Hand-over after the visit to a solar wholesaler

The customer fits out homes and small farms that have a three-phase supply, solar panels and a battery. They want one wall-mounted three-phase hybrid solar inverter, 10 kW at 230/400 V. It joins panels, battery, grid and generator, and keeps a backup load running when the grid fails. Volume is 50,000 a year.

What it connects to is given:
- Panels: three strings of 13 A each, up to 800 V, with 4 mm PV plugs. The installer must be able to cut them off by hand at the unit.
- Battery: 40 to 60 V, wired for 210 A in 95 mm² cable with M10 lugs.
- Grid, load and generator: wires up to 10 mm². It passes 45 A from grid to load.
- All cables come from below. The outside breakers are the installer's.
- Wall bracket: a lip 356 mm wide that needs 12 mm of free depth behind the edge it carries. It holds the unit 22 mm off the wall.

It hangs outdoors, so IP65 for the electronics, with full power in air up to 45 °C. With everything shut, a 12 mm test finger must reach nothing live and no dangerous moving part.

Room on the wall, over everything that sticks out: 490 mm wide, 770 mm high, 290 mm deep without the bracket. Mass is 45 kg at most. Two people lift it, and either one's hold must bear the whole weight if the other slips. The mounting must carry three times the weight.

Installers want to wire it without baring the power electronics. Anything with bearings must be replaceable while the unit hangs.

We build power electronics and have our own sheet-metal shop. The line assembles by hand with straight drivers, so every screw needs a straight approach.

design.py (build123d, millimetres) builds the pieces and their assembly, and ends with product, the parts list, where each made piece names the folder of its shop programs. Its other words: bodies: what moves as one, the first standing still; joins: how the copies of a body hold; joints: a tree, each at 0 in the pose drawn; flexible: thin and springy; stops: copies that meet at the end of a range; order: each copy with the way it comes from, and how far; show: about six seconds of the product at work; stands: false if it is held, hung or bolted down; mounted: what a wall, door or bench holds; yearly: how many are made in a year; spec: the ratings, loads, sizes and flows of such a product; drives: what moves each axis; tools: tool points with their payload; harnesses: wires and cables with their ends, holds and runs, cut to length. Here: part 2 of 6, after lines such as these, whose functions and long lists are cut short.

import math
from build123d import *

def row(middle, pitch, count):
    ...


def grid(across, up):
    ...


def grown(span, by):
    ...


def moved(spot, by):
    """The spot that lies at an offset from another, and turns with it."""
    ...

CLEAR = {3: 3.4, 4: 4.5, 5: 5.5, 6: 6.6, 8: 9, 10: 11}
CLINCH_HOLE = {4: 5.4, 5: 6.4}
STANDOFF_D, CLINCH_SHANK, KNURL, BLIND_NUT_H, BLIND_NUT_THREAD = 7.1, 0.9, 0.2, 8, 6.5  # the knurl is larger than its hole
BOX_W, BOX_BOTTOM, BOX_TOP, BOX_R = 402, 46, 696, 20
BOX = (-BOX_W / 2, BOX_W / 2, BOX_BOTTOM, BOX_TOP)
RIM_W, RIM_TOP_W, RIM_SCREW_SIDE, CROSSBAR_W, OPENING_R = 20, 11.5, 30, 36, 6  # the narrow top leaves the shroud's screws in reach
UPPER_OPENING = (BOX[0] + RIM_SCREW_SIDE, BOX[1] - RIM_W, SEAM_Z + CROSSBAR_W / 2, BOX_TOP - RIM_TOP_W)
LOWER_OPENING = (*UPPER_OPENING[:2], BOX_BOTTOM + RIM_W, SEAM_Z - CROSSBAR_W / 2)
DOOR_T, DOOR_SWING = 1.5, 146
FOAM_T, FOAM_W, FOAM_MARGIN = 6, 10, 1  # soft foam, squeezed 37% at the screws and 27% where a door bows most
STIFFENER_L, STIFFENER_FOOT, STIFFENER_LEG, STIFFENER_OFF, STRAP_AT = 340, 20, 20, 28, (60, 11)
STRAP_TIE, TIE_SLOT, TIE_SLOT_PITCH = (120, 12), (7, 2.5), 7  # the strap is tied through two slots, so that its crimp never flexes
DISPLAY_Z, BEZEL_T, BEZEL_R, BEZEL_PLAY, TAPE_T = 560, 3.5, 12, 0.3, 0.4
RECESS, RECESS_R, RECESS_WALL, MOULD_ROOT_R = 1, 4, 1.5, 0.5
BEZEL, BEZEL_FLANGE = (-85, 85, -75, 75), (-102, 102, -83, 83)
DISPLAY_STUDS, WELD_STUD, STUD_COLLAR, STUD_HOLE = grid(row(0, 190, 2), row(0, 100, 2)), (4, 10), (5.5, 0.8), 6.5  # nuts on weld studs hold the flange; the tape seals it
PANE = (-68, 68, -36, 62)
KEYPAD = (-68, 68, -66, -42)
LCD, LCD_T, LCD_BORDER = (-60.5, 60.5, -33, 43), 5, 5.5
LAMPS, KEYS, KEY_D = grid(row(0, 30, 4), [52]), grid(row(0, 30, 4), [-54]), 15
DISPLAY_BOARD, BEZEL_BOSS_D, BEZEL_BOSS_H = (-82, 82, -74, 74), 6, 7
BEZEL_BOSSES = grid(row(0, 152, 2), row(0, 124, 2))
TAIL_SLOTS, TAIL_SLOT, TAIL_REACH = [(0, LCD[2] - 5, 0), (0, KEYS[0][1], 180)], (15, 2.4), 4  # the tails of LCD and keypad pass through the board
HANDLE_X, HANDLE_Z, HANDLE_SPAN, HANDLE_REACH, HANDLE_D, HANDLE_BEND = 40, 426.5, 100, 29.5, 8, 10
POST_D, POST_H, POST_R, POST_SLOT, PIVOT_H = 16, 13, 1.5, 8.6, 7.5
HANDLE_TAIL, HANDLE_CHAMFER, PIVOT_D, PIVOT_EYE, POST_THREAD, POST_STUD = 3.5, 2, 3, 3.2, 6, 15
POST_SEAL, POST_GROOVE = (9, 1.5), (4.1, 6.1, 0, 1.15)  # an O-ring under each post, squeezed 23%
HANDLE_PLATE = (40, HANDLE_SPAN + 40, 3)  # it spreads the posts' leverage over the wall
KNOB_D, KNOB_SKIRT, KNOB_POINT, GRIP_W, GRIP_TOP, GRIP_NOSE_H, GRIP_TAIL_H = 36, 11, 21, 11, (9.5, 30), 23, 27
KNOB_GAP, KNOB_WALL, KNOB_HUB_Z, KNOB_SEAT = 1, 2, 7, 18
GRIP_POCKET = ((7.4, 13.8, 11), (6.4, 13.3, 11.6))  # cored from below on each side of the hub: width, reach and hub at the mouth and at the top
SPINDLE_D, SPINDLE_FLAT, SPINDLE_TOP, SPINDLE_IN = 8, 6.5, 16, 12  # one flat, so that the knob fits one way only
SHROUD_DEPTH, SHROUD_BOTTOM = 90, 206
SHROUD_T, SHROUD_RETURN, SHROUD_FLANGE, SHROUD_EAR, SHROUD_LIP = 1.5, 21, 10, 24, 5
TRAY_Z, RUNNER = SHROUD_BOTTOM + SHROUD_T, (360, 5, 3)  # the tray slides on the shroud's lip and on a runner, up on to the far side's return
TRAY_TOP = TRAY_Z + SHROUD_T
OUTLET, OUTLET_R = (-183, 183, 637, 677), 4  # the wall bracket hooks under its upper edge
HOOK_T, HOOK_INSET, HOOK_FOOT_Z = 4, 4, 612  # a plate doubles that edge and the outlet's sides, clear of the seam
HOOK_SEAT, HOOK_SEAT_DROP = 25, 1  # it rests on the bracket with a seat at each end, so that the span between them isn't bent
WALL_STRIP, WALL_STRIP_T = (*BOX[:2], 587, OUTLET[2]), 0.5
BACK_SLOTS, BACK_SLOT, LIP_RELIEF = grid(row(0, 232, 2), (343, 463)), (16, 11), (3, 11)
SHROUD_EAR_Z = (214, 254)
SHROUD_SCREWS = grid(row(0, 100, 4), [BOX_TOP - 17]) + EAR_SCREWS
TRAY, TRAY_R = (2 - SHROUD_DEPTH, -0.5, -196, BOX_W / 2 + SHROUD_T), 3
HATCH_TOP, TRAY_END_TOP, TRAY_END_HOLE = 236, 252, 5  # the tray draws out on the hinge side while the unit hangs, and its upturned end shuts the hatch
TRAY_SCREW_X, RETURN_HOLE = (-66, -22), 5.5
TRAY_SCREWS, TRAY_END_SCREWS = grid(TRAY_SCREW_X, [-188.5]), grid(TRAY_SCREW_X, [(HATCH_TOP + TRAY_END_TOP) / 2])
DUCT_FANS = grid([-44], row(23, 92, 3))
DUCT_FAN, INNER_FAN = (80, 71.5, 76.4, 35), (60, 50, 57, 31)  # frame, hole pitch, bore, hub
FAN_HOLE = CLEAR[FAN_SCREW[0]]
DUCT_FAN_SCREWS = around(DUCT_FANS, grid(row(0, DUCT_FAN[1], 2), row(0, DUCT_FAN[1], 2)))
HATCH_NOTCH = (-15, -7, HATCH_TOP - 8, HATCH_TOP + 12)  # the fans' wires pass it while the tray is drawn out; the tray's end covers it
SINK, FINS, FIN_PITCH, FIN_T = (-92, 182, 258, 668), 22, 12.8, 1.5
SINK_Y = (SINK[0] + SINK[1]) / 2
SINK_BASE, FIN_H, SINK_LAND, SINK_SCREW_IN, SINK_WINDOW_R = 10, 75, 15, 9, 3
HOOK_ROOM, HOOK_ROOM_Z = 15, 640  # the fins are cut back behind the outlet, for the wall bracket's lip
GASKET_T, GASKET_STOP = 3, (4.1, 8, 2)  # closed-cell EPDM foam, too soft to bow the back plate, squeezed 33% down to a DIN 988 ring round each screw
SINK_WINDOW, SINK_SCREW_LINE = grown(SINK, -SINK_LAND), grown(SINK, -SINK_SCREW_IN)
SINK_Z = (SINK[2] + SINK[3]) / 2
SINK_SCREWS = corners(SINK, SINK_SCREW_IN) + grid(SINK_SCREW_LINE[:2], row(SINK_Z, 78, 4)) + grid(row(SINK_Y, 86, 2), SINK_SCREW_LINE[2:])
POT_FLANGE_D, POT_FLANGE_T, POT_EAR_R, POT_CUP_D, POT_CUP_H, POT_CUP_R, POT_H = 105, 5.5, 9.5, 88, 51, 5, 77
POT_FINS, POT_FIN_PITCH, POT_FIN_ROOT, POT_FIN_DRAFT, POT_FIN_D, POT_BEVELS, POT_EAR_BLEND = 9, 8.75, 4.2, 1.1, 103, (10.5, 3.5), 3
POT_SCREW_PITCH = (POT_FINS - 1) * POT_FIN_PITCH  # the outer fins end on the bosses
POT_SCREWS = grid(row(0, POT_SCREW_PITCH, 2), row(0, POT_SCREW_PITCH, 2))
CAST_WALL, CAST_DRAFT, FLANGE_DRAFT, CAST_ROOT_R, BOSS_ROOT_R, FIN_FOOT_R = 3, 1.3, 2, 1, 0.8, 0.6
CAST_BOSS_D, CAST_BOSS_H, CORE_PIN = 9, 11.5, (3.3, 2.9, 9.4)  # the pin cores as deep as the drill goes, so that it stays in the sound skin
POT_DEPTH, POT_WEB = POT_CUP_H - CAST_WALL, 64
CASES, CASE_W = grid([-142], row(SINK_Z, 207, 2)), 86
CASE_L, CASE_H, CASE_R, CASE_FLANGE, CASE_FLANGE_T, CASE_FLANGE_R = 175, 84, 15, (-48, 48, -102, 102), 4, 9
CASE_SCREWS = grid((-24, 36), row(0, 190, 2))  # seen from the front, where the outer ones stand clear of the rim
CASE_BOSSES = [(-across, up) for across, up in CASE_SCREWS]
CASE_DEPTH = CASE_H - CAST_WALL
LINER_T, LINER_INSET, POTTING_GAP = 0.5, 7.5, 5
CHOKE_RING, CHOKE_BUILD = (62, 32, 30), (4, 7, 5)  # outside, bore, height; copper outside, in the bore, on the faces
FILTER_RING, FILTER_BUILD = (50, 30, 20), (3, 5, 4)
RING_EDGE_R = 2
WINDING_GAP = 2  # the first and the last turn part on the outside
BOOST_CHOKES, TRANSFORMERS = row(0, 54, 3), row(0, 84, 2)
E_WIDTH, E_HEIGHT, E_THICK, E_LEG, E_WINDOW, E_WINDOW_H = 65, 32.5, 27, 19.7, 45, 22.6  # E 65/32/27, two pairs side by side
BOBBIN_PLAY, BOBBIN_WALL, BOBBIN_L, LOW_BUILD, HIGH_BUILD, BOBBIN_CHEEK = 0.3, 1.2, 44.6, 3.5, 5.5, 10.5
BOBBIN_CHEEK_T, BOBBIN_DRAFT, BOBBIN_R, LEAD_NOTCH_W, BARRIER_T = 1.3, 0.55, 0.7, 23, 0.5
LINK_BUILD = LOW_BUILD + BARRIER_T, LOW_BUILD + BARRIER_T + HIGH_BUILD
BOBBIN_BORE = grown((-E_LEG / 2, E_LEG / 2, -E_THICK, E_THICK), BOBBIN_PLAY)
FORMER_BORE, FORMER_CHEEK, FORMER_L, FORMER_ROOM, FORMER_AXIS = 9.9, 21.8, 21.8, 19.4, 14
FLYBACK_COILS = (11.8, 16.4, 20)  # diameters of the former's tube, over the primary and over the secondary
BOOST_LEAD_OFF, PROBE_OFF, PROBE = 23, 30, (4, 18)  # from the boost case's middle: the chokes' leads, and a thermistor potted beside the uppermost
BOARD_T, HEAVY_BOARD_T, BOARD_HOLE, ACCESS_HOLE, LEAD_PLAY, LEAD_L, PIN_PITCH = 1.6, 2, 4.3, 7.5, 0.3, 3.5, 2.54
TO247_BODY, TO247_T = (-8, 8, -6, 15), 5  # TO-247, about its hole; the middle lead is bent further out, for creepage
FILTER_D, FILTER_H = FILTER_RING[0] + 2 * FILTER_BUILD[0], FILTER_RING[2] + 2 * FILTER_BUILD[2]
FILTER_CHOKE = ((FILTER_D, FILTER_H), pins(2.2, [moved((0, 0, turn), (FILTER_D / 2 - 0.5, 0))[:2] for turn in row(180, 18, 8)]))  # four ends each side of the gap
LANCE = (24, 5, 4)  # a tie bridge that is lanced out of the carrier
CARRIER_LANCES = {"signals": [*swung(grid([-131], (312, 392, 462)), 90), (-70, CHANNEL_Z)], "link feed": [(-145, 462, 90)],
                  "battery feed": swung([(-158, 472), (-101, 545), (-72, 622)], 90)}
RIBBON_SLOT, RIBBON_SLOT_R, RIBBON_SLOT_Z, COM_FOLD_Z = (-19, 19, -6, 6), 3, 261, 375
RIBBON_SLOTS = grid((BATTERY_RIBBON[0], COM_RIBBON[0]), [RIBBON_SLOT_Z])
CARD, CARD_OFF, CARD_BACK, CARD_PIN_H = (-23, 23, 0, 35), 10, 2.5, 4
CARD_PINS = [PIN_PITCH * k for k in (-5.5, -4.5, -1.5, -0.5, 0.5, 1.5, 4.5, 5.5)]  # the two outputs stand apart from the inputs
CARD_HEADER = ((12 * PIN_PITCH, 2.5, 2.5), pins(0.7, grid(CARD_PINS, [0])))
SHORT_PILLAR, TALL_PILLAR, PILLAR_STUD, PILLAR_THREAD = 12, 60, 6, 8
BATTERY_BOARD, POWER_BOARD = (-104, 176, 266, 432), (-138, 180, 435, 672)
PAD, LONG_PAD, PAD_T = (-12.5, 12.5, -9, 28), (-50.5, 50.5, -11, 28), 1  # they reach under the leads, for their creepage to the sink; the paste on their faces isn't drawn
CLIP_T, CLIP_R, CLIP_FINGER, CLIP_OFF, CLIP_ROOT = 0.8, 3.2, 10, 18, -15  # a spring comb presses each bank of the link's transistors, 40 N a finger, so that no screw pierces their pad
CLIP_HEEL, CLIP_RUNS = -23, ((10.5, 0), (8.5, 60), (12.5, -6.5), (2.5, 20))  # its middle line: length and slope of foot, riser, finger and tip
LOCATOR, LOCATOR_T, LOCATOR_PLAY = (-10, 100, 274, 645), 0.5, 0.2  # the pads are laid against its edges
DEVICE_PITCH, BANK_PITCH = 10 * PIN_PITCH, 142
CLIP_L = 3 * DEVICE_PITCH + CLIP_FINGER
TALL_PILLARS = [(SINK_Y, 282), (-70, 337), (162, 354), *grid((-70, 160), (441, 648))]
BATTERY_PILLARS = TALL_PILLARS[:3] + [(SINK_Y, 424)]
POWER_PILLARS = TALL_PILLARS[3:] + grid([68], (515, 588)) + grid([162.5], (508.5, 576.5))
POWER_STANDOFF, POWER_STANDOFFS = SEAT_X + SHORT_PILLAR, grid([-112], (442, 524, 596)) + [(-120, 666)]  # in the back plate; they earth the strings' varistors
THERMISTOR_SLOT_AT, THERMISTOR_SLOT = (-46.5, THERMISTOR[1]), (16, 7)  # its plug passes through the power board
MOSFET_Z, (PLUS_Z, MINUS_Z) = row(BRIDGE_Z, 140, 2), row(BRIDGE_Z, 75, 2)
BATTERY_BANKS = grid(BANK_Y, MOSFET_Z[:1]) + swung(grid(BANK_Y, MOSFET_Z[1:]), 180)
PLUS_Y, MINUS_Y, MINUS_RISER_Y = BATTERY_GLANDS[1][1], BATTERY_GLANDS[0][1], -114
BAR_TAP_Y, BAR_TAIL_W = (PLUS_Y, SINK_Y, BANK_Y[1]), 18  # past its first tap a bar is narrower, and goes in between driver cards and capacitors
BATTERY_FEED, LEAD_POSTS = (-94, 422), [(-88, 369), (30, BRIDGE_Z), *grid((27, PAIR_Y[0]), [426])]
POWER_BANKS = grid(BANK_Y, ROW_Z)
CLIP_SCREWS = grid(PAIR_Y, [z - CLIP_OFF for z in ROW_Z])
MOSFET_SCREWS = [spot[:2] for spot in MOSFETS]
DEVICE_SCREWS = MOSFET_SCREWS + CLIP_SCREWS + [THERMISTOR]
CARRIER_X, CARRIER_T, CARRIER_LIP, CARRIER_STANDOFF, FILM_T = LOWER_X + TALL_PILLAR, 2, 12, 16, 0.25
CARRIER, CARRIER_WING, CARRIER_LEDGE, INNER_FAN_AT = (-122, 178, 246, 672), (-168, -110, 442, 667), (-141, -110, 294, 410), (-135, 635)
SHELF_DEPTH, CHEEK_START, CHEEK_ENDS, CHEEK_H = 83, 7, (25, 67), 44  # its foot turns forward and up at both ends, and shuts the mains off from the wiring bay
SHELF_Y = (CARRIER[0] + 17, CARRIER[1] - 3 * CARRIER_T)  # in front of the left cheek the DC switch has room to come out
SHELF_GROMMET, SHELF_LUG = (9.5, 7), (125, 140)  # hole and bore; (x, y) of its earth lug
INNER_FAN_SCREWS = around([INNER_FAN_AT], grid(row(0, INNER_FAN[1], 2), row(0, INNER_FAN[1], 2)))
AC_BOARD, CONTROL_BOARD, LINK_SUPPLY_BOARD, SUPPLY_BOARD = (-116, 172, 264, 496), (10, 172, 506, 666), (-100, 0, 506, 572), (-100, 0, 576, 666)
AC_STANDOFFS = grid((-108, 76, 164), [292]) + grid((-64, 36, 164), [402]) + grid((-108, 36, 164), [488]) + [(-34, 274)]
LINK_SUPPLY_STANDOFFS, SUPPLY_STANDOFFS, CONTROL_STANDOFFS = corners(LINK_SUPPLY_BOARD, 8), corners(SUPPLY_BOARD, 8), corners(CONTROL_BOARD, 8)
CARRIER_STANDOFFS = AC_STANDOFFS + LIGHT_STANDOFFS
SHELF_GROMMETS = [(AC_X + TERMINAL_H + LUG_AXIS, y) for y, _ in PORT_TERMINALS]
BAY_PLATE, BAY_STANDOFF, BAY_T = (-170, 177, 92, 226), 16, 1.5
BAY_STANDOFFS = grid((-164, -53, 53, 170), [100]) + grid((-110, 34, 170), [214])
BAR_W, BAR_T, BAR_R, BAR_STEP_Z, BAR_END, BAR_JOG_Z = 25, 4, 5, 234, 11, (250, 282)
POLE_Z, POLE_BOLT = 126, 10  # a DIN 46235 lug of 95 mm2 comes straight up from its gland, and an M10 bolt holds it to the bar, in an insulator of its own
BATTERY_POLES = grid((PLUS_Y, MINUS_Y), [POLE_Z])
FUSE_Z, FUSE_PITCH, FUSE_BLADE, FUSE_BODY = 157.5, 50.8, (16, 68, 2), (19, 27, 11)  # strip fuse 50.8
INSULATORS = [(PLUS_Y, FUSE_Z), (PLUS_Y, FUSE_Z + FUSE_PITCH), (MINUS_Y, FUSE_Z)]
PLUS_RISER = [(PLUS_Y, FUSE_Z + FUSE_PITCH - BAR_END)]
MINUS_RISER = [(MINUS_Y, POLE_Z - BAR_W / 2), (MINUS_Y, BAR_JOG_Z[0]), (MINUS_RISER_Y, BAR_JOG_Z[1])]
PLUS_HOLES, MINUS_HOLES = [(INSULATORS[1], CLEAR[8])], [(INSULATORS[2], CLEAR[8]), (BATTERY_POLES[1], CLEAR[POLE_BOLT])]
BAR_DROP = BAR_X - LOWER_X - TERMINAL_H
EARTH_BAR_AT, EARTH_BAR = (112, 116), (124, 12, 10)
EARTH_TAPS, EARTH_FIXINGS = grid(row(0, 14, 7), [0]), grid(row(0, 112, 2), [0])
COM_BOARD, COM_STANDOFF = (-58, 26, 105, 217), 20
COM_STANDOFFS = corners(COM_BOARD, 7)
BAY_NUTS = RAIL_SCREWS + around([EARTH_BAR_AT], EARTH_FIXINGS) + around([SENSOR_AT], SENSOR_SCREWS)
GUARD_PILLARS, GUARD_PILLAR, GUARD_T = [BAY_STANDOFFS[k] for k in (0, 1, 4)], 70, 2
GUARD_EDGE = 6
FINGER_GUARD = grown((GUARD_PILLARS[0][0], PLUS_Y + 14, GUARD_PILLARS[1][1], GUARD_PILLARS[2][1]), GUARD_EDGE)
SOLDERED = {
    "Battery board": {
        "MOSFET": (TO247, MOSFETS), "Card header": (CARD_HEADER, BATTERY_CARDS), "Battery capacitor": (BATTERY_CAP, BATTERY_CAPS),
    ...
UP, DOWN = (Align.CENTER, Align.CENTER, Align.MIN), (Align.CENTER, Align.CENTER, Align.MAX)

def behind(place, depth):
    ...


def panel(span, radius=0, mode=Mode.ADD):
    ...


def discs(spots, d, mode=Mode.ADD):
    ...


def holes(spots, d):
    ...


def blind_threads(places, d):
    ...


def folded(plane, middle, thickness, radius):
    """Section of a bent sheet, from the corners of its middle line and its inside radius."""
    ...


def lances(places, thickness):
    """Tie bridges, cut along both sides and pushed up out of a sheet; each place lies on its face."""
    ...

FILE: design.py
def make_door_stiffener():
    """An angle along a door's open edge; its foot takes the earth strap's stud, and its leg the strap's tie."""
    middle = [(STIFFENER_FOOT, DOOR_T / 2), (DOOR_T / 2, DOOR_T / 2), (DOOR_T / 2, STIFFENER_LEG)]
    with BuildPart() as angle:
        extrude(folded(Plane.YZ, middle, DOOR_T, DOOR_T), STIFFENER_L / 2, both=True)
        with BuildSketch(Plane.XZ):
            with Locations((0, STRAP_TIE[1])), GridLocations(2 * STRAP_TIE[0], TIE_SLOT_PITCH, 2, 2):
                SlotOverall(*TIE_SLOT)
        extrude(amount=-DOOR_T, mode=Mode.SUBTRACT)
    return angle.part


def door_gasket(opening):
    with BuildPart() as gasket:
        with BuildSketch():
            panel(grown(opening, FOAM_MARGIN + FOAM_W), OPENING_R + FOAM_MARGIN + FOAM_W)
            panel(grown(opening, FOAM_MARGIN), OPENING_R + FOAM_MARGIN, Mode.SUBTRACT)
        extrude(amount=FOAM_T)
    return gasket.part


def make_upper_door_gasket():
    return door_gasket(UPPER_OPENING)


def make_lower_door_gasket():
    return door_gasket(LOWER_OPENING)


def bezel_recesses(margin, mode=Mode.ADD):
    for span in (PANE, KEYPAD):
        panel(grown(span, margin), RECESS_R + margin, mode)


def make_display_bezel():
    """Its face lies on z = 0. It is hollowed from behind where the face stands proud of the recesses, so that its wall is even."""
    hollow, flange = RECESS - BEZEL_T, -DOOR_T - TAPE_T
    with BuildPart() as bezel:
        with BuildSketch(Plane.XY.offset(-BEZEL_T)):
            panel(BEZEL_FLANGE, BEZEL_R)
            holes(DISPLAY_STUDS, STUD_HOLE)
        extrude(amount=BEZEL_T + flange)
        with BuildSketch():
            panel(BEZEL, BEZEL_R)
        extrude(amount=flange)
        fillet(bezel.edges(Select.LAST).group_by(Axis.Z)[0], MOULD_ROOT_R)
        with BuildSketch():
            bezel_recesses(MOULD_ROOT_R)
        extrude(amount=-RECESS, mode=Mode.SUBTRACT)
        fillet(bezel.edges(Select.LAST).group_by(Axis.Z)[0], MOULD_ROOT_R)
        with BuildSketch(Plane.XY.offset(hollow)):
            panel(grown(BEZEL, -RECESS_WALL), BEZEL_R - RECESS_WALL)
            bezel_recesses(MOULD_ROOT_R + RECESS_WALL, Mode.SUBTRACT)
        extrude(amount=-RECESS, mode=Mode.SUBTRACT)
        fillet(bezel.edges(Select.LAST).group_by(Axis.Z)[-1], MOULD_ROOT_R)
        with BuildSketch():
            panel(grown(LCD, -LCD_BORDER), 1)
            discs(LAMPS, 4)
            with Locations((0, KEYS[0][1])):
                SlotOverall(14, 3)  # for the keypad's tail
        extrude(amount=-BEZEL_T, mode=Mode.SUBTRACT)
        with BuildSketch(Plane.XY.offset(hollow)):
            discs(BEZEL_BOSSES, BEZEL_BOSS_D)
        extrude(amount=-BEZEL_BOSS_H - RECESS, taper=1)
        fillet(bezel.edges(Select.LAST).filter_by(GeomType.CIRCLE).group_by(Axis.Z)[-1], MOULD_ROOT_R)
        with BuildSketch(Plane.XY.offset(-BEZEL_T - BEZEL_BOSS_H)):
            discs(BEZEL_BOSSES, 2.4)
        extrude(amount=BEZEL_BOSS_H + RECESS + MOULD_ROOT_R, taper=0.5, mode=Mode.SUBTRACT)
        fillet(bezel.edges(Select.LAST).group_by(Axis.Z)[-1], MOULD_ROOT_R)
    return bezel.part


def make_bezel_tape():
    with BuildPart() as tape:
        with BuildSketch():
            panel(BEZEL_FLANGE, BEZEL_R)
            panel(grown(BEZEL, 1), BEZEL_R + 1, Mode.SUBTRACT)
            holes(DISPLAY_STUDS, STUD_HOLE)
        extrude(amount=TAPE_T)
    return tape.part


def make_lcd_tape():
    with BuildPart() as tape:
        with BuildSketch():
            panel(LCD, 1)
            panel(grown(LCD, 1 - LCD_BORDER), 1, Mode.SUBTRACT)
        extrude(amount=TAPE_T)
    return tape.part


def make_display_pane():
    with BuildPart() as pane:
        with BuildSketch():
            panel(PANE, RECESS_R)
        extrude(amount=RECESS)
    return pane.part


# ================================================================ Shroud

def make_shroud_band():
    half, bend = BOX_W / 2, 2 * SHROUD_T
    with BuildPart() as flanges:  # turned in against the back plate, along the straight runs only
        for hand in (-1, 1):
            y = hand * (half - SHROUD_T / 2)
            middle = [(-2 * bend, y), (-SHROUD_T / 2, y), (-SHROUD_T / 2, hand * (half - SHROUD_EAR))]
            extrude(folded(Plane.XY.offset(SHROUD_EAR_Z[0]), middle, SHROUD_T, SHROUD_T), BOX_TOP - BOX_R - bend - SHROUD_EAR_Z[0], dir=(0, 0, 1))
        with BuildSketch(Plane.YZ):
            panel((SHROUD_FLANGE - half, half - SHROUD_FLANGE, SHROUD_EAR_Z[1], BOX_TOP))
        extrude(amount=-bend, mode=Mode.SUBTRACT)
        z = BOX_TOP - SHROUD_T / 2
        middle = [(-2 * bend, z), (-SHROUD_T / 2, z), (-SHROUD_T / 2, BOX_TOP - SHROUD_EAR)]
        extrude(folded(Plane.XZ, middle, SHROUD_T, SHROUD_T), half - BOX_R - bend, both=True)
    with BuildPart() as band:
        with BuildSketch(Plane.YZ.offset(-SHROUD_DEPTH)):
            add(shroud_outline(0))
            add(shroud_outline(SHROUD_T), mode=Mode.SUBTRACT)
            panel((SHROUD_RETURN - half, half - SHROUD_RETURN, SHROUD_BOTTOM, TRAY_TOP), mode=Mode.SUBTRACT)
        extrude(amount=SHROUD_DEPTH - bend)
        add(flanges.part)
        with BuildSketch(Plane.YZ):
            panel((0, BOX_W, SHROUD_BOTTOM, HATCH_TOP))
        extrude(amount=-SHROUD_DEPTH, mode=Mode.SUBTRACT)
        with BuildSketch(Plane.XZ):
            discs(TRAY_END_SCREWS, CLINCH_HOLE[4])
            panel(HATCH_NOTCH, TRAY_R)
        extrude(amount=-half, mode=Mode.SUBTRACT)
        with BuildSketch(Plane.YZ):
            discs(SHROUD_SCREWS, CLINCH_HOLE[5])
        extrude(amount=-SHROUD_T, mode=Mode.SUBTRACT)
        with BuildSketch(Plane.XY.offset(SHROUD_BOTTOM)):
            discs(TRAY_SCREWS, RETURN_HOLE)
        extrude(amount=SHROUD_T, mode=Mode.SUBTRACT)
    return band.part


def shroud_outline(inset):
    with BuildSketch() as outline:
        panel(grown((*BOX[:2], SHROUD_BOTTOM, BOX_TOP), -inset))
        fillet(outline.vertices().group_by(Axis.Y)[-1], BOX_R - inset)
        fillet(outline.vertices().group_by(Axis.Y)[0], 2 * SHROUD_T - inset)
    return outline.sketch


def make_shroud_back():
    """Its wall side lies on z = 0; a lip between two reliefs turns in under the fan tray."""
    half, relief_top = BOX_W / 2 - SHROUD_RETURN, SHROUD_BOTTOM + LIP_RELIEF[1]
    middle = [(relief_top, SHROUD_T / 2), (TRAY_Z - SHROUD_T / 2, SHROUD_T / 2), (TRAY_Z - SHROUD_T / 2, SHROUD_T + SHROUD_LIP)]
    with BuildPart() as back:
        with BuildSketch():
            add(shroud_outline(0))
            panel(OUTLET, OUTLET_R, Mode.SUBTRACT)
            panel((-half, half, SHROUD_BOTTOM, relief_top), mode=Mode.SUBTRACT)
            with Locations(*BACK_SLOTS):
                SlotOverall(*BACK_SLOT, mode=Mode.SUBTRACT)
        extrude(amount=SHROUD_T)
        extrude(folded(Plane.YZ, middle, SHROUD_T, SHROUD_T), half - LIP_RELIEF[0], both=True)
    return back.part


def make_hook_plate():
    with BuildPart() as plate:
        with BuildSketch() as outline:
            panel(grown(BOX, -HOOK_INSET), BOX_R - HOOK_INSET)
            panel((*BOX[:2], HOOK_FOOT_Z, BOX_TOP), mode=Mode.INTERSECT)
            panel((*OUTLET[:2], SHROUD_BOTTOM, OUTLET[3]), OUTLET_R, Mode.SUBTRACT)
            fillet(outline.vertices().group_by(Axis.Y)[0], HOOK_T)
            with Locations(*grid(row(0, 2 * (OUTLET[1] - OUTLET_R - 1) - HOOK_SEAT, 2), [OUTLET[3] - HOOK_SEAT_DROP / 2])):
                Trapezoid(HOOK_SEAT, HOOK_SEAT_DROP, 30, rotation=180)
        extrude(amount=HOOK_T)
    return plate.part


def make_wall_strip():
    with BuildPart() as strip:
        with BuildSketch():
            panel(WALL_STRIP, 1)
        extrude(amount=WALL_STRIP_T)
    return strip.part


def make_tray_runner():
    with BuildPart() as runner:
        with BuildSketch():
            RectangleRounded(*RUNNER[:2], 2)
        extrude(amount=RUNNER[2])
    return runner.part


def make_fan_tray():
    outside, height = TRAY[3] - SHROUD_T / 2, TRAY_END_TOP - TRAY_Z
    with BuildPart() as tray:
        extrude(folded(Plane.YZ.offset(TRAY[0]), [(TRAY[2], SHROUD_T / 2), (outside, SHROUD_T / 2), (outside, height)], SHROUD_T, SHROUD_T), TRAY[1] - TRAY[0], dir=(1, 0, 0))
        fillet(tray.edges().filter_by(Axis.Z).group_by(Axis.Y)[0] + tray.edges().filter_by(Axis.Y).group_by(Axis.Z)[-1], TRAY_R)
        with BuildSketch():
            discs(DUCT_FANS, DUCT_FAN[2])
            discs(DUCT_FAN_SCREWS, FAN_HOLE)
            discs(TRAY_SCREWS, CLINCH_HOLE[4])
        extrude(amount=SHROUD_T, mode=Mode.SUBTRACT)
        with BuildSketch(Plane.XZ.offset(-BOX_W / 2)), Locations((0, -TRAY_Z)):
            discs(TRAY_END_SCREWS, TRAY_END_HOLE)
        extrude(amount=-SHROUD_T, mode=Mode.SUBTRACT)
    return tray.part


# ================================================================ Handles and knob

def make_handle():
    """Drawn folded, about its pivot axis y."""
    half = HANDLE_SPAN / 2
    with BuildPart() as handle:
        with BuildLine():
            FilletPolyline((HANDLE_TAIL, -half), (-HANDLE_REACH, -half), (-HANDLE_REACH, half), (HANDLE_TAIL, half), radius=HANDLE_BEND)
        with BuildSketch(Plane.YZ.offset(HANDLE_TAIL)):
            discs([(-half, 0)], HANDLE_D)
        sweep()
        chamfer(handle.edges().filter_by(GeomType.CIRCLE).group_by(Axis.X)[-1], HANDLE_CHAMFER)
        Cylinder(PIVOT_EYE / 2, 2 * HANDLE_SPAN, rotation=(90, 0, 0), mode=Mode.SUBTRACT)
    return handle.part

def make_handle_post():
    """The slot's floor stops the folded handle, its round end the raised one."""
    with BuildPart() as post:
        Cylinder(POST_D / 2, POST_H, align=UP)
        fillet(post.edges().sort_by(Axis.Z)[-1], POST_R)
        Cylinder(POST_THREAD / 2, POST_STUD, align=DOWN)
        chamfer(post.edges().sort_by(Axis.Z)[0], 0.6)
        with BuildSketch(Plane.XZ):
            panel(POST_GROOVE)
        revolve(axis=Axis.Z, mode=Mode.SUBTRACT)
        with BuildSketch(Plane.XY.offset(PIVOT_H - POST_SLOT / 2)), Locations((-POST_D / 2, 0)):
            SlotCenterToCenter(POST_D, POST_SLOT)
        extrude(amount=POST_H, mode=Mode.SUBTRACT)
        with Locations((0, 0, PIVOT_H)):
            Cylinder(PIVOT_D / 2, 2 * POST_D, rotation=(90, 0, 0), mode=Mode.SUBTRACT)
    return post.part


def make_handle_plate():
    with BuildPart() as plate:
        with BuildSketch():
            RectangleRounded(*HANDLE_PLATE[:2], 8)
            holes(grid([0], row(0, HANDLE_SPAN, 2)), CLEAR[POST_THREAD] + 0.4)
        extrude(amount=HANDLE_PLATE[2])
    return plate.part


def flatted(d, flats):
    with BuildSketch() as section:
        Circle(d / 2)
        Rectangle(flats, 2 * d, mode=Mode.INTERSECT)
    return section.sketch


def spindle_section(play=0):
    with BuildSketch() as section:
        Circle((SPINDLE_D + play) / 2)
        panel((SPINDLE_FLAT - (SPINDLE_D - play) / 2, SPINDLE_D, -SPINDLE_D, SPINDLE_D), mode=Mode.SUBTRACT)
    return section.sketch


def grip_pocket(width, reach, hub):
    with BuildSketch() as pocket:
        panel((-width / 2, width / 2, 0, reach))
        holes([(0, 0)], hub)
        fillet(pocket.vertices().group_by(Axis.Y)[0], 1.2 * MOULD_ROOT_R)
        fillet(pocket.vertices().group_by(Axis.Y)[-1], KNOB_WALL)
    return pocket.sketch


def make_dc_knob():
    """The box's wall lies on z = 0; the pointer looks along +y."""
    r, ceiling = KNOB_D / 2, KNOB_SKIRT - KNOB_WALL
    slope = math.degrees(math.atan2(GRIP_TAIL_H - GRIP_NOSE_H, GRIP_TOP[1]))
    top = Pos(0, 0, (GRIP_NOSE_H + GRIP_TAIL_H) / 2) * Rot(-slope, 0, 0)
    with BuildPart() as grip:
        with BuildSketch(Plane.XY.offset(KNOB_SKIRT)):
            RectangleRounded(GRIP_W, KNOB_D - 4.5, 4.5)
        with BuildSketch(Plane.XY.offset(GRIP_TAIL_H + 1)):
            RectangleRounded(*GRIP_TOP, 3.75)
        loft()
        split(bisect_by=Plane(top), keep=Keep.BOTTOM)
        fillet(grip.faces().sort_by(Axis.Z)[-1].edges(), 1)
    with BuildPart() as knob:
        with BuildSketch(Plane.XY.offset(KNOB_GAP)) as skirt:
            Circle(r)
            Polygon((-5, r - 3), (5, r - 3), (0, KNOB_POINT + 1), align=None)
            fillet(skirt.vertices().filter_by_position(Axis.Y, r / 2, KNOB_D), 1.8)
        extrude(amount=KNOB_SKIRT - KNOB_GAP, taper=1.5)
        fillet(knob.edges().group_by(Axis.Z)[-1], 1)
        add(grip.part)
        fillet(knob.edges(Select.LAST).group_by(Axis.Z)[0], MOULD_ROOT_R)
        with BuildSketch(Plane.XY.offset(KNOB_GAP)) as room:  # for the switch's nut; it reaches into the pointer
            Circle(r - KNOB_WALL)
            discs([(0, r - KNOB_WALL + 0.5)], 3.2)
            fillet(room.vertices().filter_by_position(Axis.Y, r / 2, r - KNOB_WALL), 1)
        extrude(amount=ceiling - KNOB_GAP, taper=1.5, mode=Mode.SUBTRACT)
        fillet(knob.edges(Select.LAST).group_by(Axis.Z)[-1], MOULD_ROOT_R)
        with Locations((0, 0, KNOB_HUB_Z)):
            Cylinder(SPINDLE_D / 2 + KNOB_WALL, ceiling - KNOB_HUB_Z, align=UP)
        fillet(knob.edges(Select.LAST).group_by(Axis.Z)[-1], MOULD_ROOT_R)
        for turn in (0, 180):
            for place, size in zip((Pos(0, 0, KNOB_HUB_Z), Pos(0, 0, -KNOB_WALL) * top), GRIP_POCKET):
                with BuildSketch(place * Rot(0, 0, turn)):
                    add(grip_pocket(*size))
            loft(mode=Mode.SUBTRACT)
            fillet(knob.edges(Select.LAST).group_by(Axis.Z)[-1], MOULD_ROOT_R)
        loft([Pos(0, 0, z) * spindle_section(play) for z, play in ((KNOB_HUB_Z, 0.25), (SPINDLE_TOP, 0.05))], mode=Mode.SUBTRACT)
        with Locations((0, 0, KNOB_SEAT)):
            Cone(3.3, 3.45, GRIP_TAIL_H - KNOB_SEAT, align=UP, mode=Mode.SUBTRACT)
        fillet(knob.edges(Select.LAST).group_by(Axis.Z)[0], MOULD_ROOT_R)
        Hole(CLEAR[3] / 2)
    return knob.part


# ================================================================ Heat sink, pots and cases

def make_heat_sink():
    """The transistors' face lies on z = 0."""
    with BuildPart() as sink:
        with BuildSketch():
            panel(SINK)
        extrude(amount=-SINK_BASE)
        blind_threads(SINK_SCREWS + BATTERY_PILLARS + POWER_PILLARS, 4)
        blind_threads(DEVICE_SCREWS, 3)
        with Locations((SINK_Y, SINK_Z, -SINK_BASE)), GridLocations(FIN_PITCH, 0, FINS, 1):
            Box(FIN_T, SINK[3] - SINK[2], FIN_H, align=DOWN)
        with BuildSketch(Plane.XY.offset(-SINK_BASE - FIN_H)):
            panel((*SINK[:2], HOOK_ROOM_Z, SINK[3]))
        extrude(amount=HOOK_ROOM, mode=Mode.SUBTRACT)
    return sink.part


def make_sink_gasket():
    with BuildPart() as gasket:
        with BuildSketch():
            panel(SINK, 2)
            panel(SINK_WINDOW, SINK_WINDOW_R, Mode.SUBTRACT)
            holes(SINK_SCREWS, GASKET_STOP[1])
        extrude(amount=GASKET_T)
    return gasket.part


def make_insulating_pad():
    with BuildPart() as pad:
        with BuildSketch():
            panel(PAD, 1)
            holes([(0, 0)], CLEAR[3])
        extrude(amount=PAD_T)
    return pad.part


def make_long_pad():
    with BuildPart() as pad:
        with BuildSketch():
            panel(LONG_PAD, 1)
        extrude(amount=PAD_T)
    return pad.part


def make_pad_locator():
    with BuildPart() as locator:
        with BuildSketch():
            panel(LOCATOR, 3)
            for banks, span in ((BATTERY_BANKS + POWER_BANKS, LONG_PAD), (POWER_BANKS, grown((-CLIP_L / 2, CLIP_L / 2, CLIP_HEEL, 0), 1))):
                with Locations(*[Pos(*spot[:2]) * Rot(0, 0, sum(spot[2:])) for spot in banks]):
                    panel(grown(span, LOCATOR_PLAY), 1, Mode.SUBTRACT)
            holes(BATTERY_PILLARS + POWER_PILLARS, 8.4)
        extrude(amount=LOCATOR_T)
    return locator.part


def clip_outline(tip):
    """Seen from above, or flat, as far as the tips of its fingers."""
    with BuildSketch() as outline:
        panel((-CLIP_L / 2, CLIP_L / 2, CLIP_HEEL, CLIP_ROOT))
        with GridLocations(DEVICE_PITCH, 0, 4, 1):
            panel((-CLIP_FINGER / 2, CLIP_FINGER / 2, CLIP_ROOT, tip))
        fillet(outline.vertices().group_by(Axis.Y)[0], 2 * CLIP_T)
        holes(grid(row(0, 2 * DEVICE_PITCH, 2), [-CLIP_OFF]), CLEAR[3])
    return outline.sketch


def make_transistor_clip():
    """As it sits; loose, its fingers stand 2 lower."""
    middle = [(CLIP_HEEL, CLIP_T / 2)]
    for length, slope in CLIP_RUNS:
        middle.append(moved((*middle[-1], slope), (length, 0))[:2])
    with BuildPart() as clip:
        extrude(clip_outline(TO247_BODY[3]), SHORT_PILLAR)
        extrude(folded(Plane.YZ, middle, CLIP_T, CLIP_R), BANK_PITCH / 2, both=True, mode=Mode.INTERSECT)
    return clip.part


def pot_flange():
    with BuildSketch() as flange:
        Circle(POT_FLANGE_D / 2)
        discs(POT_SCREWS, 2 * POT_EAR_R)
        fillet([corner for corner in flange.vertices() if abs(corner.Y) > 1 and math.isclose(Vector(corner).length, POT_FLANGE_D / 2)], POT_EAR_BLEND)
    return flange.sketch


def pot_cup(inset):
    with BuildPart() as cup:
        with BuildSketch():
            Circle(POT_CUP_D / 2 - inset)
        extrude(amount=POT_CUP_H - inset, taper=CAST_DRAFT)
        fillet(cup.edges().sort_by(Axis.Z)[-1], POT_CUP_R - inset)
    return cup.part


def cast_bosses(spots):
    with BuildPart() as bosses:
        with BuildSketch():
            discs(spots, CAST_BOSS_D)
        extrude(amount=CAST_BOSS_H, taper=FLANGE_DRAFT)
        fillet(bosses.edges().group_by(Axis.Z)[-1], CAST_ROOT_R)
    return bosses.part


def cored_leads(spots):
    mouth, tip, depth = CORE_PIN
    with Locations(*spots):
        Cone(mouth / 2, tip / 2, depth, align=UP, mode=Mode.SUBTRACT)


def pot_casting():
    """The sealing face lies on z = 0; the fins run along y, and are bevelled most under the fans."""
    with BuildPart() as fins:
        with BuildSketch():
            for x in row(0, POT_FIN_PITCH, POT_FINS):
                with Locations((x, 0)):
                    SlotCenterToCenter(math.sqrt((POT_FIN_D - POT_FIN_ROOT) ** 2 - (2 * x) ** 2), POT_FIN_ROOT, rotation=90)
        extrude(amount=POT_H, taper=POT_FIN_DRAFT)
        with BuildSketch(Plane.YZ):
            for y, bevel in zip(row(0, -POT_FIN_D, 2), POT_BEVELS):
                with Locations((y, POT_H)):
                    RegularPolygon(bevel, 4)
        extrude(amount=POT_FLANGE_D / 2, both=True, mode=Mode.SUBTRACT)
    with BuildPart() as pot:
        add(pot_cup(0))
        with BuildSketch():  # fills the wedges between the cup and its outer fins
            Rectangle(POT_SCREW_PITCH + 2, POT_WEB)
        extrude(amount=POT_CUP_H, taper=CAST_DRAFT)
        for body, radius in ((fins.part, CAST_ROOT_R), (cast_bosses(POT_SCREWS), BOSS_ROOT_R)):
            add(body)
            fillet(pot.edges(Select.NEW).filter_by_position(Axis.Z, 1, POT_H).sort_by(Axis.Y).sort_by(Axis.X), radius)
        extrude(pot_flange(), POT_FLANGE_T, taper=FLANGE_DRAFT)
        fillet(pot.faces().filter_by(Axis.Z).sort_by(Axis.Z)[1].inner_wires().edges(), FIN_FOOT_R)
        cored_leads(POT_SCREWS)
        add(pot_cup(CAST_WALL), mode=Mode.SUBTRACT)
    return pot.part


def make_choke_pot():
    with BuildPart() as pot:
        add(pot_casting())
        blind_threads([behind(Pos(*spot), 0) for spot in POT_SCREWS], 4)
    return pot.part


def make_pot_gasket():
    with BuildPart() as gasket:
        with BuildSketch():
            add(pot_flange())
            holes([(0, 0)], POT_CUP_D - 2 * CAST_WALL)
            holes(POT_SCREWS, GASKET_STOP[1])
        extrude(amount=GASKET_T)
    return gasket.part


def case_tub(inset):
    with BuildPart() as tub:
        with BuildSketch():
            RectangleRounded(CASE_W - 2 * inset, CASE_L - 2 * inset, CASE_R - inset)
        extrude(amount=CASE_H - inset, taper=CAST_DRAFT)
        fillet(tub.edges().group_by(Axis.Z)[-1], POT_CUP_R - inset)
    return tub.part


def case_casting():
    with BuildPart() as case:
        with BuildSketch():
            panel(CASE_FLANGE, CASE_FLANGE_R)
        extrude(amount=CASE_FLANGE_T, taper=FLANGE_DRAFT)
        add([case_tub(0), cast_bosses(CASE_BOSSES)])
        flange = case.faces().filter_by(Axis.Z).sort_by(Axis.Z)[1]
        fillet(flange.inner_wires().edges(), CAST_ROOT_R)
        cored_leads(CASE_BOSSES)
        add(case_tub(CAST_WALL), mode=Mode.SUBTRACT)
    return case.part


def make_magnetics_case():
    with BuildPart() as case:
        add(case_casting())
        blind_threads([behind(Pos(*spot), 0) for spot in CASE_BOSSES], 4)
    return case.part


def make_case_gasket():
    with BuildPart() as gasket:
        with BuildSketch():
            panel(CASE_FLANGE, CASE_FLANGE_R)
            RectangleRounded(CASE_W - 2 * CAST_WALL, CASE_L - 2 * CAST_WALL, CASE_R - CAST_WALL, mode=Mode.SUBTRACT)
            holes(CASE_SCREWS, GASKET_STOP[1])
        extrude(amount=GASKET_T)
    return gasket.part


# ================================================================ Magnetics

POT_CHOKE_AT = Pos(0, 0, POT_DEPTH - LINER_T - CHOKE_RING[2] / 2 - CHOKE_BUILD[2])
BOOST_CHOKES_AT = [Pos(0, y, CASE_DEPTH - LINER_T - CHOKE_RING[0] / 2 - CHOKE_BUILD[0]) * Rot(90, 0, 0) for y in BOOST_CHOKES]
PROBE_AT = Pos(PROBE_OFF, BOOST_CHOKES[-1], POTTING_GAP - 1)
FORMER_MIDDLE = Pos(0, 0, FORMER_AXIS) * Rot(0, 90, 0)
TRANSFORMERS_AT = [Pos(0, y, CASE_DEPTH - LINER_T - E_HEIGHT) for y in TRANSFORMERS]


def ring(size, build=(0, 0, 0)):
    """A ring core about its middle, or with a build the room that core and winding take."""
    outside, bore, height = size
    with BuildPart() as body:
        with BuildSketch(Plane.XZ):
            panel((bore / 2 - build[1], outside / 2 + build[0], -height / 2 - build[2], height / 2 + build[2]), RING_EDGE_R + build[0])
        revolve(axis=Axis.Z)
    return body.part


def ring_winding(size, build):
    with BuildPart() as winding:
        add(ring(size, build))
        add(ring(size), mode=Mode.SUBTRACT)
        with Locations((-size[0] / 2, 0)):
            Box(3 * build[0], WINDING_GAP, 0.7 * size[2], mode=Mode.SUBTRACT)
    return winding.part


def make_choke_core():
    return ring(CHOKE_RING)


def make_inverter_winding():
    """72 turns of 2.5 wire: 1.2 mH unloaded, 14.5 A, switched at 20 kHz."""
    return ring_winding(CHOKE_RING, CHOKE_BUILD)


def make_boost_winding():
    """46 turns of two wires 2.24: 0.49 mH unloaded, 0.23 mH at 26 A; switched at 60 kHz, it ripples by 13 A from peak to peak."""
    return ring_winding(CHOKE_RING, CHOKE_BUILD)


def make_filter_core():
    return ring(FILTER_RING)


def make_filter_winding():
    """Three lines and neutral wound in hand, 8 turns of insulated 2.24 wire; it stands on z = 0."""
    with BuildPart() as winding:
        with Locations((0, 0, FILTER_H / 2)):
            add(ring_winding(FILTER_RING, FILTER_BUILD))
        leads(FILTER_CHOKE, FILTER_H / 2)
    return winding.part


def make_transformer_core():
    """The ground faces of the legs lie on z = 0."""
    with BuildPart() as core:
        Box(E_WIDTH, E_THICK, E_HEIGHT, align=UP)
        with GridLocations((E_WINDOW + E_LEG) / 2, 0, 2, 1):
            Box((E_WINDOW - E_LEG) / 2, E_THICK, E_WINDOW_H, align=UP, mode=Mode.SUBTRACT)
    return core.part


def sleeve(inner, outer, length):
    """What lies between two distances from the bobbin's bore."""
    with BuildPart() as body:
        with BuildSketch():
            panel(grown(BOBBIN_BORE, outer), BOBBIN_R + outer)
            panel(grown(BOBBIN_BORE, inner), BOBBIN_R + inner, Mode.SUBTRACT)
        extrude(amount=length / 2, both=True)
    return body.part


def winding_room(inner, outer):
    """The cheeks open toward both slides of the mould."""
    with BuildPart() as room:
        with BuildSketch(Plane.YZ):
            Rectangle(4 * E_THICK, BOBBIN_L - 2 * BOBBIN_CHEEK_T)
        extrude(amount=E_WIDTH, both=True, taper=-BOBBIN_DRAFT)
        add(sleeve(BOBBIN_WALL + inner, BOBBIN_WALL + outer, BOBBIN_L), mode=Mode.INTERSECT)
        if not inner:
            _, x, _, y = grown(BOBBIN_BORE, BOBBIN_WALL + BOBBIN_PLAY)
            fillet(room.edges().filter_by(Axis.Z, reverse=True).filter_by_position(Axis.X, -x, x).filter_by_position(Axis.Y, -y, y), MOULD_ROOT_R)
    return room.part


def bobbin_spool():
    with BuildPart() as bobbin:
        add(sleeve(0, BOBBIN_WALL + BOBBIN_CHEEK, BOBBIN_L))
        add(winding_room(0, 2 * BOBBIN_CHEEK), mode=Mode.SUBTRACT)
        with BuildSketch():  # the bore opens toward both ends
            panel(BOBBIN_BORE, BOBBIN_R)
        extrude(amount=BOBBIN_L / 2, both=True, taper=-BOBBIN_DRAFT, mode=Mode.SUBTRACT)
    return bobbin.part


def make_transformer_bobbin():
    """The cheek toward the case's mouth is notched at both ends: for the battery winding's leads at one, the link winding's at the other."""
    with BuildPart() as bobbin:
        add(bobbin_spool())
        with BuildSketch(), GridLocations(0, 2 * (BOBBIN_BORE[3] + BOBBIN_WALL + 2 * MOULD_ROOT_R + BOBBIN_CHEEK), 1, 2):
            RectangleRounded(LEAD_NOTCH_W, 2 * BOBBIN_CHEEK, 2)
        extrude(amount=-BOBBIN_L / 2, taper=-BOBBIN_DRAFT, mode=Mode.SUBTRACT)
    return bobbin.part


def make_battery_winding():
    """2 turns of three foils 0.35 x 34 between margin tapes of 4: 50 V, 117 A at 35 kHz. Their ends are folded out, and brazed to litz leads."""
    return winding_room(0, LOW_BUILD)


def make_winding_barrier():
    """Three wraps of aramid paper from cheek to cheek, the reinforced insulation between battery and link."""
    return winding_room(LOW_BUILD, LINK_BUILD[0])


def make_link_winding():
    """8 turns of triple-insulated litz, 9 mm2: 200 V, 29 A."""
    return winding_room(*LINK_BUILD)


def flyback_coil(layer):
    with BuildPart() as coil:
        Cylinder(FLYBACK_COILS[layer + 1] / 2, FORMER_ROOM)
        Hole(FLYBACK_COILS[layer] / 2)
    return coil.part


def make_link_primary():
    """48 turns of 0.6 wire, 570 uH, 1.6 A peak at 75 kHz; and 4 for the feedback."""
    return flyback_coil(0)


def make_battery_primary():
    """12 turns of three wires 0.6, 33 uH, 6.7 A peak at 75 kHz; and 4 for the feedback."""
    return flyback_coil(0)


def make_flyback_secondary():
    """4 turns of six triple-insulated wires 0.6: 12 V, 4 A."""
    return flyback_coil(1)


def make_pot_liner():
    with BuildPart() as liner:
        Cylinder(POT_CUP_D / 2 - LINER_INSET, LINER_T, align=UP)
    return liner.part


def make_case_liner():
    with BuildPart() as liner:
        with BuildSketch():
            RectangleRounded(CASE_W - 2 * LINER_INSET, CASE_L - 2 * LINER_INSET, CASE_R - LINER_INSET)
        extrude(amount=LINER_T)
    return liner.part


def potting(room, depth, liner, coils):
    with BuildPart() as fill:
        add(room)
        split(bisect_by=Plane.XY.offset(POTTING_GAP))
        for body in (Pos(0, 0, depth - LINER_T) * liner, *coils):
            add(body, mode=Mode.SUBTRACT)
    return fill.part


def make_pot_potting():
    return potting(pot_cup(CAST_WALL), POT_DEPTH, make_pot_liner(), [POT_CHOKE_AT * body for body in (make_choke_core(), make_inverter_winding())])


def make_boost_potting():
    bedded = [Pos(0, y, CASE_DEPTH - LINER_T) * Box(6, CHOKE_RING[2], LINER_T) for y in BOOST_CHOKES]  # where the coils lie on the liner
    return potting(case_tub(CAST_WALL), CASE_DEPTH, make_case_liner(), bedded + [PROBE_AT * make_choke_thermistor()] + [at * body for body in (make_choke_core(), make_boost_winding()) for at in BOOST_CHOKES_AT])


def make_transformer_potting():
    with BuildPart() as transformer:
        Box(E_WIDTH, 2 * E_THICK, 2 * E_HEIGHT)
        Box(E_WINDOW / 2, 2 * (E_THICK + BOBBIN_WALL), BOBBIN_L)
        add([make_transformer_bobbin(), make_battery_winding(), make_winding_barrier(), make_link_winding()])
    return potting(case_tub(CAST_WALL), CASE_DEPTH, make_case_liner(), [at * transformer.part for at in TRANSFORMERS_AT])


# ================================================================ Boards and their carriers

def board(name, span, fixings, thickness=BOARD_T, fixing_hole=BOARD_HOLE, screws=()):
    """Bare, with the holes of its leaded parts and one over each screw that holds its transistors, so that it can be taken off with them."""
    with BuildPart() as bare:
        with BuildSketch():
            panel(span, 3)
            holes(fixings, fixing_hole)
            for package, spots in SOLDERED[name].values():
                for lead, d in package[1]:
                    holes([moved(spot, lead)[:2] for spot in spots], d + LEAD_PLAY)
            if screws:
                holes(screws, ACCESS_HOLE)
        extrude(amount=thickness)
    return bare.part


def make_power_board():
    with BuildPart() as bare:
        add(board("Power board", POWER_BOARD, POWER_PILLARS + POWER_STANDOFFS, HEAVY_BOARD_T, screws=CLIP_SCREWS))
        with BuildSketch(), Locations(THERMISTOR_SLOT_AT):
            SlotOverall(*THERMISTOR_SLOT, rotation=90)
        extrude(amount=HEAVY_BOARD_T, mode=Mode.SUBTRACT)
    return bare.part


def make_battery_board():
    return board("Battery board", BATTERY_BOARD, BATTERY_PILLARS + LEAD_POSTS, HEAVY_BOARD_T, screws=MOSFET_SCREWS)


def make_ac_board():
    return board("AC board", AC_BOARD, AC_STANDOFFS, HEAVY_BOARD_T)


def make_gate_driver_board():
    with BuildPart() as card:
        with BuildSketch():
            panel(CARD, 1)
            holes(grid(CARD_PINS, [CARD_PIN_H]), CARD_HEADER[1][0][1] + LEAD_PLAY)
        extrude(amount=BOARD_T)
    return card.part


def make_control_board():
    return board("Control board", CONTROL_BOARD, CONTROL_STANDOFFS)


def make_link_supply_board():
    return board("Link supply board", LINK_SUPPLY_BOARD, LINK_SUPPLY_STANDOFFS)


def make_supply_board():
    return board("Supply board", SUPPLY_BOARD, SUPPLY_STANDOFFS)


def make_communication_board():
    return board("Communication board", COM_BOARD, COM_STANDOFFS)


def make_display_board():
    with BuildPart() as bare:
        add(board("Display board", DISPLAY_BOARD, BEZEL_BOSSES, fixing_hole=3.2))
        with BuildSketch(), Locations(*[spot[:2] for spot in TAIL_SLOTS]):
            SlotOverall(*TAIL_SLOT)
        extrude(amount=BOARD_T, mode=Mode.SUBTRACT)
    return bare.part


def carrier_sheet():
    left, right, bottom, top = grown(CARRIER, -CARRIER_T / 2)
    level, cheek_top, shelf = CARRIER_T / 2, CARRIER[2] + CHEEK_H, Plane.XZ.offset(-CARRIER[2])
    middle = [(bottom, SHELF_DEPTH), (bottom, level), (top, level), (top, CARRIER_T - CARRIER_LIP)]
    with BuildPart() as carrier:
        extrude(folded(Plane.YZ.offset(CARRIER[0]), middle, CARRIER_T, CARRIER_T), CARRIER[1] - CARRIER[0], dir=(1, 0, 0))
        with BuildSketch(shelf):
            panel((*CARRIER[:2], CHEEK_START - CARRIER_T, SHELF_DEPTH))
            panel((*SHELF_Y, 0, SHELF_DEPTH), mode=Mode.SUBTRACT)
            discs([(y, x - CARRIER_X) for x, y in SHELF_GROMMETS], SHELF_GROMMET[0])
            discs([(SHELF_LUG[1], SHELF_LUG[0] - CARRIER_X)], CLINCH_HOLE[5])
        extrude(amount=-CARRIER_T, mode=Mode.SUBTRACT)
        for root, y, depth in zip(SHELF_Y, (left, right), CHEEK_ENDS):
            extrude(folded(Plane.XY.offset(CHEEK_START), [(root, bottom), (y, bottom), (y, cheek_top)], CARRIER_T, CARRIER_T), depth - CHEEK_START, dir=(0, 0, 1))
        with BuildSketch():
            panel(CARRIER_WING, 4)
            panel(CARRIER_LEDGE, 4)
        extrude(amount=CARRIER_T)
        with BuildSketch():
            discs(CARRIER_STANDOFFS, STANDOFF_D)
            discs(TALL_PILLARS, CLEAR[4])
            discs(INNER_FAN_SCREWS, CLINCH_HOLE[4])
            discs([INNER_FAN_AT], INNER_FAN[2])
            with Locations(*RIBBON_SLOTS):
                panel(RIBBON_SLOT, RIBBON_SLOT_R)
        extrude(amount=CARRIER_T, mode=Mode.SUBTRACT)
    return carrier.part


def make_board_carrier():
    with BuildPart() as carrier:
        add(carrier_sheet())
        lances([Pos(*spot[:2], CARRIER_T) * Rot(0, 0, sum(spot[2:])) for spots in CARRIER_LANCES.values() for spot in spots], CARRIER_T)
    return carrier.part


def make_insulating_film():
    with BuildPart() as film:
        with BuildSketch():
            panel((*grown(CARRIER, -2 * CARRIER_T)[:3], CARRIER_WING[3]), 3)
            panel((*CARRIER_WING[:2], AC_BOARD[3], CARRIER_WING[3]), 4)
            panel((BOX[0], INNER_FAN_AT[0] + INNER_FAN[0] / 2 + 1, INNER_FAN_AT[1] - INNER_FAN[0] / 2 - 1, BOX_TOP), 3, Mode.SUBTRACT)
            holes(CARRIER_STANDOFFS + TALL_PILLARS, 10)
            with Locations(*RIBBON_SLOTS):
                panel(RIBBON_SLOT, RIBBON_SLOT_R, Mode.SUBTRACT)
            with Locations(*[Location(spot[:2], sum(spot[2:])) for spots in CARRIER_LANCES.values() for spot in spots]):
                RectangleRounded(LANCE[0] + 2, LANCE[1] + 6, 2, mode=Mode.SUBTRACT)
        extrude(amount=FILM_T)
    return film.part

# ================================================================ Wiring bay

def make_terminal_plate():
    with BuildPart() as plate:
        with BuildSketch():
            panel(BAY_PLATE, 4)
            holes(BAY_STANDOFFS, CLEAR[4])
            holes(INSULATORS, CLEAR[8])
            holes(BATTERY_POLES, CLEAR[POLE_BOLT])
            holes(BAY_NUTS, CLINCH_HOLE[4])
            holes(COM_STANDOFFS, STANDOFF_D)
        extrude(amount=BAY_T)
    return plate.part


def make_finger_guard():
    with BuildPart() as guard:
        with BuildSketch() as outline:
            panel(FINGER_GUARD)
            panel(grown((GUARD_PILLARS[0][0], *GUARD_PILLARS[1], GUARD_PILLARS[1][1]), GUARD_EDGE))  # a tab, below the data sockets
            fillet(outline.vertices(), 4)
            holes(GUARD_PILLARS, CLEAR[4])
        extrude(amount=GUARD_T)
    return guard.part


def make_fuse_bar():
    with BuildPart() as bar:
        with BuildSketch():
            panel((PLUS_Y - BAR_W / 2, PLUS_Y + BAR_W / 2, POLE_Z - BAR_W / 2, FUSE_Z + BAR_END), 2)
            holes(BATTERY_POLES[:1], CLEAR[POLE_BOLT])
            holes(INSULATORS[:1], CLEAR[8])
        extrude(amount=BAR_T)
    return bar.part


def bar_outline(riser, level, fixings):
    """Up along the riser from the insulators, then across the battery board at level."""
    half, end, shoulder = BAR_W / 2, BAR_TAP_Y[-1] + BAR_END, BAR_TAP_Y[0] + BAR_W / 2
    lean = [0] + [half * math.tan(math.radians(22.5))] * (len(riser) - 1)  # keeps the width through a jog of 45 degrees
    right = [(y + half, z - shift) for (y, z), shift in zip(riser, lean)] + [(riser[-1][0] + half, level - half), (end, level - half)]
    left = [(y - half, z + shift) for (y, z), shift in zip(riser, lean)] + [(riser[-1][0] - half, level + half), (end, level + half)]
    with BuildSketch() as outline:
        Polygon(*right, *left[::-1], align=None)
        for edge in row(level, BAR_W, 2):
            panel((shoulder, end, *row(edge, BAR_W - BAR_TAIL_W, 2)), mode=Mode.SUBTRACT)
        fillet(outline.vertices(), 1.5)
        holes(grid(BAR_TAP_Y, [level]), CLEAR[5] + 0.5)
        for spot, d in fixings:
            holes([spot], d)
    return outline.sketch


def stepped_bar(riser, level, fixings):
    """It lies on the insulators at z = 0 and steps back to the battery board."""
    middle = [(BAY_PLATE[2], BAR_T / 2), (BAR_STEP_Z, BAR_T / 2), (BAR_STEP_Z, BAR_T / 2 - BAR_DROP), (level + BAR_W, BAR_T / 2 - BAR_DROP)]
    with BuildPart() as bar:
        extrude(bar_outline(riser, level, fixings), BAR_DROP, both=True)
        extrude(folded(Plane.YZ, middle, BAR_T, BAR_R), BOX_W / 2, both=True, mode=Mode.INTERSECT)
    return bar.part


def make_plus_bar():
    return stepped_bar(PLUS_RISER, PLUS_Z, PLUS_HOLES)


def make_minus_bar():
    return stepped_bar(MINUS_RISER, MINUS_Z, MINUS_HOLES)


def make_earth_bar():
    with BuildPart() as bar:
        with BuildSketch():
            Rectangle(*EARTH_BAR[:2])
            holes(EARTH_TAPS, 5)
            holes(EARTH_FIXINGS, CLEAR[4])
        extrude(amount=EARTH_BAR[2])
    return bar.part
